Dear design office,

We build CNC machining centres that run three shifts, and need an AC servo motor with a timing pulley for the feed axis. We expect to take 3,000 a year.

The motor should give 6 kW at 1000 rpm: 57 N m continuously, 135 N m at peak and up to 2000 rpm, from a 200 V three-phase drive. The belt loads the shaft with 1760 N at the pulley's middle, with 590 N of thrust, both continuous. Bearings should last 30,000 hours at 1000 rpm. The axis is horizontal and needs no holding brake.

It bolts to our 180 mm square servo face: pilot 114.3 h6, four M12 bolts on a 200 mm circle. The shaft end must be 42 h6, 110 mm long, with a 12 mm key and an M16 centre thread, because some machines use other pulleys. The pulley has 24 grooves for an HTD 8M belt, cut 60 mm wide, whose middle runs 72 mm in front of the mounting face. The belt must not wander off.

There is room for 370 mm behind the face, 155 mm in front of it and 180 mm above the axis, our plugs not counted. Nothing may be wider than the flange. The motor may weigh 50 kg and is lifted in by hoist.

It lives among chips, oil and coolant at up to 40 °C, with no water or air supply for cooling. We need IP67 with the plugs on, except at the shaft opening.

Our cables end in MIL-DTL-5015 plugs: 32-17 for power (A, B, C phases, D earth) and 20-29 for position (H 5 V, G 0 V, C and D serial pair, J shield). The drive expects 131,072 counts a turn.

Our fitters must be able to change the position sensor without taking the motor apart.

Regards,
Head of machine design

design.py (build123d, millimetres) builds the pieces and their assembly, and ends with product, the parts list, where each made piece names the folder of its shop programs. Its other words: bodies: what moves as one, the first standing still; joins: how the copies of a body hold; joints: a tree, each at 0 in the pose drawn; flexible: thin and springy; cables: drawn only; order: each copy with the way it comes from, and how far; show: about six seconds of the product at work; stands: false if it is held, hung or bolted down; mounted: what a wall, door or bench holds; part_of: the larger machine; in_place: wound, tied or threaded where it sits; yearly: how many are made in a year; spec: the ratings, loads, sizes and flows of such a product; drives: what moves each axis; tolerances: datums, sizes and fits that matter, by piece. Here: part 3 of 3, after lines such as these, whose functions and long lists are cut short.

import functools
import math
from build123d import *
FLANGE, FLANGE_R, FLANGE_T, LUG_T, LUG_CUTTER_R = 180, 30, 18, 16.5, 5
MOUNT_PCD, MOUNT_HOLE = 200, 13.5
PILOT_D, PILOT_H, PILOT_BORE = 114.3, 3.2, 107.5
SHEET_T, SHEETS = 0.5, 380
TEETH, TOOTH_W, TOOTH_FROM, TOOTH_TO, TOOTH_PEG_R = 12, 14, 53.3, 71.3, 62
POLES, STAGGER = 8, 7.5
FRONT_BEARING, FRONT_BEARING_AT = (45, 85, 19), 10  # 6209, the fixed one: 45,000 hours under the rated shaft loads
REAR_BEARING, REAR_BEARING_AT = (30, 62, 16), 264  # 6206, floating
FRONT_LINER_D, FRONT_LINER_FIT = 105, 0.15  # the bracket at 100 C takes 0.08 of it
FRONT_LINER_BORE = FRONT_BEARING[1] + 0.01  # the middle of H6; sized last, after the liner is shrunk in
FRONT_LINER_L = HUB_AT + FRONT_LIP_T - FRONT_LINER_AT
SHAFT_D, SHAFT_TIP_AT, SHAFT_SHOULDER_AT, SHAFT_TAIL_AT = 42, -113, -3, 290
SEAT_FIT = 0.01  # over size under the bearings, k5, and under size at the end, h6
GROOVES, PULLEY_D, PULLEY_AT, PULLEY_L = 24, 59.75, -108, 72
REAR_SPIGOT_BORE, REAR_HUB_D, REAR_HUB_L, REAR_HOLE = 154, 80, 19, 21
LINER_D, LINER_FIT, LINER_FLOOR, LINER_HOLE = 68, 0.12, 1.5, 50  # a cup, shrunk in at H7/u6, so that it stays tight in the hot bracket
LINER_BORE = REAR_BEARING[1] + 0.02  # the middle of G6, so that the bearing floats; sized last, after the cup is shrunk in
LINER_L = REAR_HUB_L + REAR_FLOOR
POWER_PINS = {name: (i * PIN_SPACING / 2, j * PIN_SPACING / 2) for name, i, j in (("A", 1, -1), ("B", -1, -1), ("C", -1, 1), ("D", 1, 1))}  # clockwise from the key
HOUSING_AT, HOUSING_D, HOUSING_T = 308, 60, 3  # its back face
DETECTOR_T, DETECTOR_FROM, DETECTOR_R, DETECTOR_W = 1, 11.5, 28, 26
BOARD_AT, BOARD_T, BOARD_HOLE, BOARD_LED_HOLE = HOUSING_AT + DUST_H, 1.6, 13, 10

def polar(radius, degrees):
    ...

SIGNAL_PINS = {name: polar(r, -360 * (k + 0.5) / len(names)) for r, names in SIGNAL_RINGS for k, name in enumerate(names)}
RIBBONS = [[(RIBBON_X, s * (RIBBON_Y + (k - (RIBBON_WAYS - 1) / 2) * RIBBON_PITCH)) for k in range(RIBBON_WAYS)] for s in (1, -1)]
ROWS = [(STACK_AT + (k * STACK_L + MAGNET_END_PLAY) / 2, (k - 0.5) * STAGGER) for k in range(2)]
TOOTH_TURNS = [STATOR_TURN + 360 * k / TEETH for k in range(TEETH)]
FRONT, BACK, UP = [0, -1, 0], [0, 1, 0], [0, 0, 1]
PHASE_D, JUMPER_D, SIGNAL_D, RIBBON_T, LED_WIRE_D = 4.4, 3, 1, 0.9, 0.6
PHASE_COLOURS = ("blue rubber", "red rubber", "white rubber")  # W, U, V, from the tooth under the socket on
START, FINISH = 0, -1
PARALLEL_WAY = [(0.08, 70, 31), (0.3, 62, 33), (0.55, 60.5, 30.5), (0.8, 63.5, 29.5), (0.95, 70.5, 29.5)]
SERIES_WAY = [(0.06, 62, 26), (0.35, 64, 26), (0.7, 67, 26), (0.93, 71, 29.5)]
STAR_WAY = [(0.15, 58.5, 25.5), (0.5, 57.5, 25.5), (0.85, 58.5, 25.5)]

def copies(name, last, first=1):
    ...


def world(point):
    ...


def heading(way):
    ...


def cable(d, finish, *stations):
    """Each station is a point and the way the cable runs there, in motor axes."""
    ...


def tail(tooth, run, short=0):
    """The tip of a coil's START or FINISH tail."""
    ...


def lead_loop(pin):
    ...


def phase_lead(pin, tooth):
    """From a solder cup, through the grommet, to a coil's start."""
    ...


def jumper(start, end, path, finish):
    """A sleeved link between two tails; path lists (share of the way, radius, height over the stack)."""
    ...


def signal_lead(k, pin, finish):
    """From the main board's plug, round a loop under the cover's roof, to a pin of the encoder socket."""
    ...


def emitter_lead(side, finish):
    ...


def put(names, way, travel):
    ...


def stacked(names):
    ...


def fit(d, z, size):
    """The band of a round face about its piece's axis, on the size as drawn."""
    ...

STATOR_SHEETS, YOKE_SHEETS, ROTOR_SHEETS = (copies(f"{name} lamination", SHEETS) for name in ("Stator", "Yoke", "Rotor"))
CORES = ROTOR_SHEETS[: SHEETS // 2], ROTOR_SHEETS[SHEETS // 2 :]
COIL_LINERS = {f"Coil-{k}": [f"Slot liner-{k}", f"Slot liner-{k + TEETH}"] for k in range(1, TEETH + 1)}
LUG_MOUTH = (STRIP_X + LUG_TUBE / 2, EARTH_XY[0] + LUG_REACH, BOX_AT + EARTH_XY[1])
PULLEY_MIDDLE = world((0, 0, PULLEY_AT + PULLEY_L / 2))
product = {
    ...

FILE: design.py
    "joints": [{"name": "shaft", "type": "hinge", "on": "housing", "moves": "rotor", "at": world((0, 0, 0)), "axis": FRONT}],
    # Each phase has two parallel paths of two coils, 40 turns in series. With the magnets at 115 C, 44 A give 57 N m and 110 A give 137;
    # 2000 rpm take 184 V at most. On its mounting plate the winding runs about 100 K warm at the rated torque.
    "drives": [{"joint": "shaft", "by": ["Coil-1", "Magnet-1"], "rated": 57, "peak": 135, "speed": 12000, "brake": False}],  # by all twelve coils and sixteen magnets
    "joins": [
        *[[a, b, "press"] for stack in (STATOR_SHEETS, YOKE_SHEETS, *CORES) for a, b in zip(stack, stack[1:])],  # peg into pit
        *[[STATOR_SHEETS[end], YOKE_SHEETS[end], "press"] for end in (0, -1)],  # every sheet is tight
        *[[sheet, "Frame-1", "press"] for sheet in YOKE_SHEETS],  # shrunk in
        *[[core[end], "Shaft-1", "press"] for core in CORES for end in (0, -1)],  # every sheet is tight, and keyed
        *[[ring, "Shaft-1", "press"] for ring in copies("Balance ring", 2)],
        *[[liner, "End insulator-1", "glue"] for liner in copies("Slot liner", 2 * TEETH)],  # varnished to both insulators and to every sheet
        ["End insulator-1", STATOR_SHEETS[0], "glue"],
        ["End insulator-2", STATOR_SHEETS[-1], "glue"],
        *[[coil, liner, "glue"] for coil, liners in COIL_LINERS.items() for liner in liners],  # varnish
        *[[f"Magnet-{k + 1}", CORES[k // POLES][SHEETS // 4], "glue"] for k in range(2 * POLES)],  # bonded along its whole length
        *[[f"Magnet band-{k // POLES + 1}", f"Magnet-{k + 1}", "glue"] for k in range(2 * POLES)],
        ["Front bearing inner-1", "Shaft-1", "press"],
        ["Rear bearing inner-1", "Shaft-1", "press"],
        ["Front liner-1", "Front bracket-1", "press"],
        ["Bearing liner-1", "Rear bracket-1", "press"],
        *[[dowel, "Frame-1", "press"] for dowel in copies("Dowel", 2)],
        *[["Pulley-1", flange, "stake"] for flange in copies("Guide flange", 2)],
        *[[ring, "Encoder shaft-1", "press"] for ring in copies("Encoder bearing inner", 2)],
        *[[ring, "Encoder housing-1", "glue"] for ring in copies("Encoder bearing outer", 2)],
        ["Code disc-1", "Encoder shaft-1", "glue"],
        *[[dowel, "Encoder housing-1", "press"] for dowel in copies("Detector dowel", 2)],
        ["Photo sensor-1", "Detector board-1", "solder"],
        ["Reticle-1", "Photo sensor-1", "glue"],
        ["Lens-1", "Dust ring-1", "glue"],
        ["Emitter-1", "Dust ring-1", "glue"],
        ["Board header-1", "Main board-1", "solder"],
        ["Lead grommet-1", "Frame-1", "snap"],
        ["Label-1", "Frame-1", "glue"],
    ],
    # Supply, from the drive in the machine's cabinet, which has the fuses and the overload trip, and cuts it on a stop:
    #   three phases, 200 V, 44 A rated and 110 A peak: power socket A, B, C, 8 mm2 leads, coil starts; 4 mm2 jumpers to the other coils and the star point, brazed, laced and varnished
    #   earth: power socket D, 8 mm2 lead, lug and screw on the frame's bare metal
    #   5 V, 0.1 A: encoder socket H and G, the main board's plug; serial pair C and D; shield J
    #   3.3 V, from the main board's regulator: two ribbons to the detector board, two wires to the emitter
    "cables": [
        *[phase_lead(pin, tooth) for pin, tooth in (("A", 1), ("B", -1), ("C", 0))],
        cable(PHASE_D, "green rubber", *lead_loop("D"), (LUG_MOUTH, (0, -1, 0))),
        *[jumper(tail(k, START), tail(k + 3, START), PARALLEL_WAY, PHASE_COLOURS[k % 3]) for k in (-1, 0, 1)],
        *[jumper(tail(k, FINISH), tail(k + (3 if k > 1 else -3), START), SERIES_WAY, PHASE_COLOURS[k % 3]) for k in range(-1, 5)],
        *[jumper(tail(k, FINISH), tail(k + 1, FINISH), STAR_WAY, "black rubber") for k in range(5, 10)],
        *[signal_lead(k, pin, f"{colour} rubber") for k, (pin, colour) in enumerate(zip("HGCDJ", ("red", "black", "blue", "white", "green")))],
        emitter_lead(1, "red rubber"), emitter_lead(-1, "black rubber"),
        *[cable(RIBBON_T, "grey plastic", ((*xy, HOUSING_AT + DETECTOR_T), (0, 0, 1)), ((*xy, BOARD_AT), (0, 0, 1))) for ribbon in RIBBONS for xy in ribbon],
    ],
    "order": [
        {"put": ["Frame-1"]},
        put("Dowel-1", FRONT, 12),
        put("Dowel-2", BACK, 12),

        *[{"group": f"wrapped coil {k}", "steps": [{"put": [coil]}, {"put": liners, "in_place": "wound"}]} for k, (coil, liners) in enumerate(COIL_LINERS.items(), 1)],
        {"group": "yoke", "steps": stacked(YOKE_SHEETS)},
        {"group": "stator", "steps": [
            *stacked(STATOR_SHEETS),
            put("End insulator-1", FRONT, 15),
            put("End insulator-2", BACK, 15),
            *[put(f"@wrapped coil {k}", heading((*polar(1, a), 0)), 20) for k, a in enumerate(TOOTH_TURNS, 1)],
            put("@yoke", FRONT, 210)]},  # warmed to 120 C; then the coils are connected, and the whole is varnished
        put("@stator", BACK, 250),  # into the frame at 150 C, with 0.25 of play
        put("Lead grommet-1", UP, 15),
        *[{"group": f"core {k}", "steps": stacked(core)} for k, core in enumerate(CORES, 1)],
        {"group": "front end", "steps": [
            {"put": ["Front bracket-1"]},
            put("Front liner-1", BACK, 25),  # into the bracket at 150 C; once cold, its seat and the pilot are finished in one chucking
            put(["Front bearing inner-1", "Front bearing outer-1"], FRONT, 35),
            put("Front O-ring-1", BACK, 15)]},
        {"group": "rotor", "steps": [
            {"put": ["Shaft-1"]},
            put("Balance ring-1", BACK, 250),
            put("@core 1", BACK, 240),
            put("@core 2", BACK, 145),
            *[put(f"Magnet-{n * POLES + k + 1}", heading((*polar(1, a + 360 * k / POLES), 0)), 15) for n, (_, a) in enumerate(ROWS) for k in range(POLES)],
            *[{"put": [band], "in_place": "wound"} for band in copies("Magnet band", 2)],
            put("Balance ring-2", BACK, 50),  # up to the core, whatever its height
            put(["Rear bearing inner-1", "Rear bearing outer-1"], BACK, 30),
            put("@front end", FRONT, 150),  # pressed by the inner ring, through the open pilot
            put("Shaft circlip-1", FRONT, 125),
            put("Bearing cap-1", FRONT, 125),
            put(copies("Bearing cap screw", 4), FRONT, 20)]},
        put("@rotor", FRONT, 300),  # on a guide, for the magnets pull sideways
        put(copies("Bracket screw", 4), FRONT, 45),
        {"group": "rear end", "steps": [
            {"put": ["Rear bracket-1"]},
            put("Bearing liner-1", FRONT, 25),  # into the bracket at 150 C; once cold, its seat is finished
            put("Wave washer-1", FRONT, 25),
            put("Rear O-ring-1", FRONT, 20)]},
        put("@rear end", BACK, 35),
        put(copies("Bracket screw", 8, 5), BACK, 35),
        put("Earth lug-1", UP, 10),
        put("Earth screw-1", UP, 25),
        put("Box gasket-1", UP, 20),
        put("Socket box-1", UP, 20),
        put("Power gasket-1", UP, 10),
        put(["Power socket shell-1", "Power socket insert-1", *copies("Power socket pin", len(POWER_PINS))], UP, 25),
        put(copies("Power seal washer", 4), UP, 25),
        put(copies("Power socket screw", 4), UP, 85),
        {"group": "board", "steps": [{"put": ["Main board-1"]}, put("Board header-1", BACK, 10)]},
        {"group": "detector", "steps": [{"put": ["Detector board-1"]}, put("Photo sensor-1", BACK, 10), put("Reticle-1", BACK, 10)]},  # a jig on the dowel holes sets the reticle's place and height
        {"group": "lamp", "steps": [{"put": ["Dust ring-1"]}, put("Lens-1", FRONT, 10), put("Emitter-1", BACK, 10)]},
        {"group": "spindle", "steps": [
            {"put": ["Encoder shaft-1"]},
            put(["Encoder bearing inner-2", "Encoder bearing outer-2"], FRONT, 30),
            put("Encoder wave washer-1", FRONT, 25),
            put("Encoder spacer-1", FRONT, 25),
            put(["Encoder bearing inner-1", "Encoder bearing outer-1"], FRONT, 20),
            put("Encoder circlip-1", FRONT, 15)]},
        {"group": "encoder", "steps": [
            {"put": ["Encoder housing-1"]},
            put(copies("Detector dowel", 2), BACK, 10),
            put("@spindle", BACK, 30),
            put("Encoder mount-1", FRONT, 15),
            put(copies("Mount screw", 2), FRONT, 15),
            put("@detector", BACK, 20),
            put(copies("Detector screw", 2), BACK, 10),
            put("Code disc-1", BACK, 15),
            put("@lamp", BACK, 20),
            put("@board", BACK, 15),
            put(copies("Board screw", 3), BACK, 20)]},
        put("@encoder", BACK, 20),
        put("Encoder screw-1", BACK, 55),  # current in two phases holds the rotor; a box spanner turns the disc to its zero and holds it there
        put(copies("Mount screw", 4, 3), BACK, 30),  # the slots trim that zero
        put("Cover gasket-1", BACK, 35),
        {"group": "cover", "steps": [
            {"put": ["Encoder cover-1"]},
            put("Signal gasket-1", UP, 10),
            put(["Signal socket shell-1", "Signal socket insert-1", *copies("Signal socket pin", len(SIGNAL_PINS))], UP, 20),
            put(copies("Signal seal washer", 4), UP, 20),
            put(copies("Signal socket screw", 4), UP, 30)]},
        put("Board plug-1", BACK, 10),
        put("@cover", BACK, 35),
        put(copies("Cover screw", 4), BACK, 55),
        put("Label-1", UP, 10),
        put("Spacer-1", FRONT, 115),
        put("Key-1", UP, 15),
        {"group": "pulley", "steps": [{"put": ["Guide flange-1"]}, put("Pulley-1", BACK, 10), put("Guide flange-2", BACK, 10)]},
        put("@pulley", FRONT, 80),
        put("End collar-1", FRONT, 10),
        put("End bolt-1", FRONT, 40),
    ],
    "show": [
        {"move": {"shaft": 720}, "seconds": 2},
        {"move": {"shaft": 180}, "seconds": 1.5},
        {"move": {"shaft": 270}, "seconds": 0.5},
        {"move": {"shaft": 360}, "seconds": 0.5},
        {"move": {"shaft": 0}, "seconds": 1.5},
    ],
    "tolerances": {
        "Shaft": {"features": [
            fit(SHAFT_D - SEAT_FIT, PULLEY_AT + PULLEY_L, [-0.006, 0.01]),  # 42 h6
            fit(FRONT_BEARING[0] + SEAT_FIT, FRONT_BEARING_AT + FRONT_BEARING[2] / 2, [-0.008, 0.003]),  # 45 k5
            fit(REAR_BEARING[0] + SEAT_FIT, REAR_BEARING_AT + REAR_BEARING[2] / 2, [-0.008, 0.001])]},  # 30 k5
        "Front bracket": {"features": [fit(PILOT_D, -PILOT_H / 2, "h6"), fit(FRONT_LINER_D, FLANGE_T, "H7")]},
        "Front liner": {"features": [fit(FRONT_LINER_D + FRONT_LINER_FIT, FRONT_LINER_L / 2, "js6"), fit(FRONT_LINER_BORE, FRONT_LINER_L / 2, "JS6")]},
        "Rear bracket": {"features": [fit(LINER_D, -REAR_HUB_L / 2, "H7")]},
        "Bearing liner": {"features": [fit(LINER_D + LINER_FIT, LINER_L / 2, "h6"), fit(LINER_BORE, LINER_L / 2, "JS6")]},
    },
    "stands": False,
    "mounted": ["Front bracket-1"],
    "part_of": "feed axis of a CNC machine",
    "spec": {
        "size": [FLANGE, 471, 252],
        "grams": 41000,  # 40 kg for the motor and an estimated 1 kg for the pulley set
        "volts": 200,
        "ip": 67,  # with both plugs on, and but for the shaft's opening, which has no oil seal
        "mates": [["Front bracket-1", f"PCD {MOUNT_PCD}"]],
        "loads": [
            {"on": "Pulley-1", "newtons": 1760, "way": [1, 0, 0], "at": PULLEY_MIDDLE},
            {"on": "Shaft-1", "newtons": 590, "way": BACK, "at": world((0, 0, SHAFT_TIP_AT))},
            {"joint": "shaft", "newton_metres": 135},
        ],
    },
}
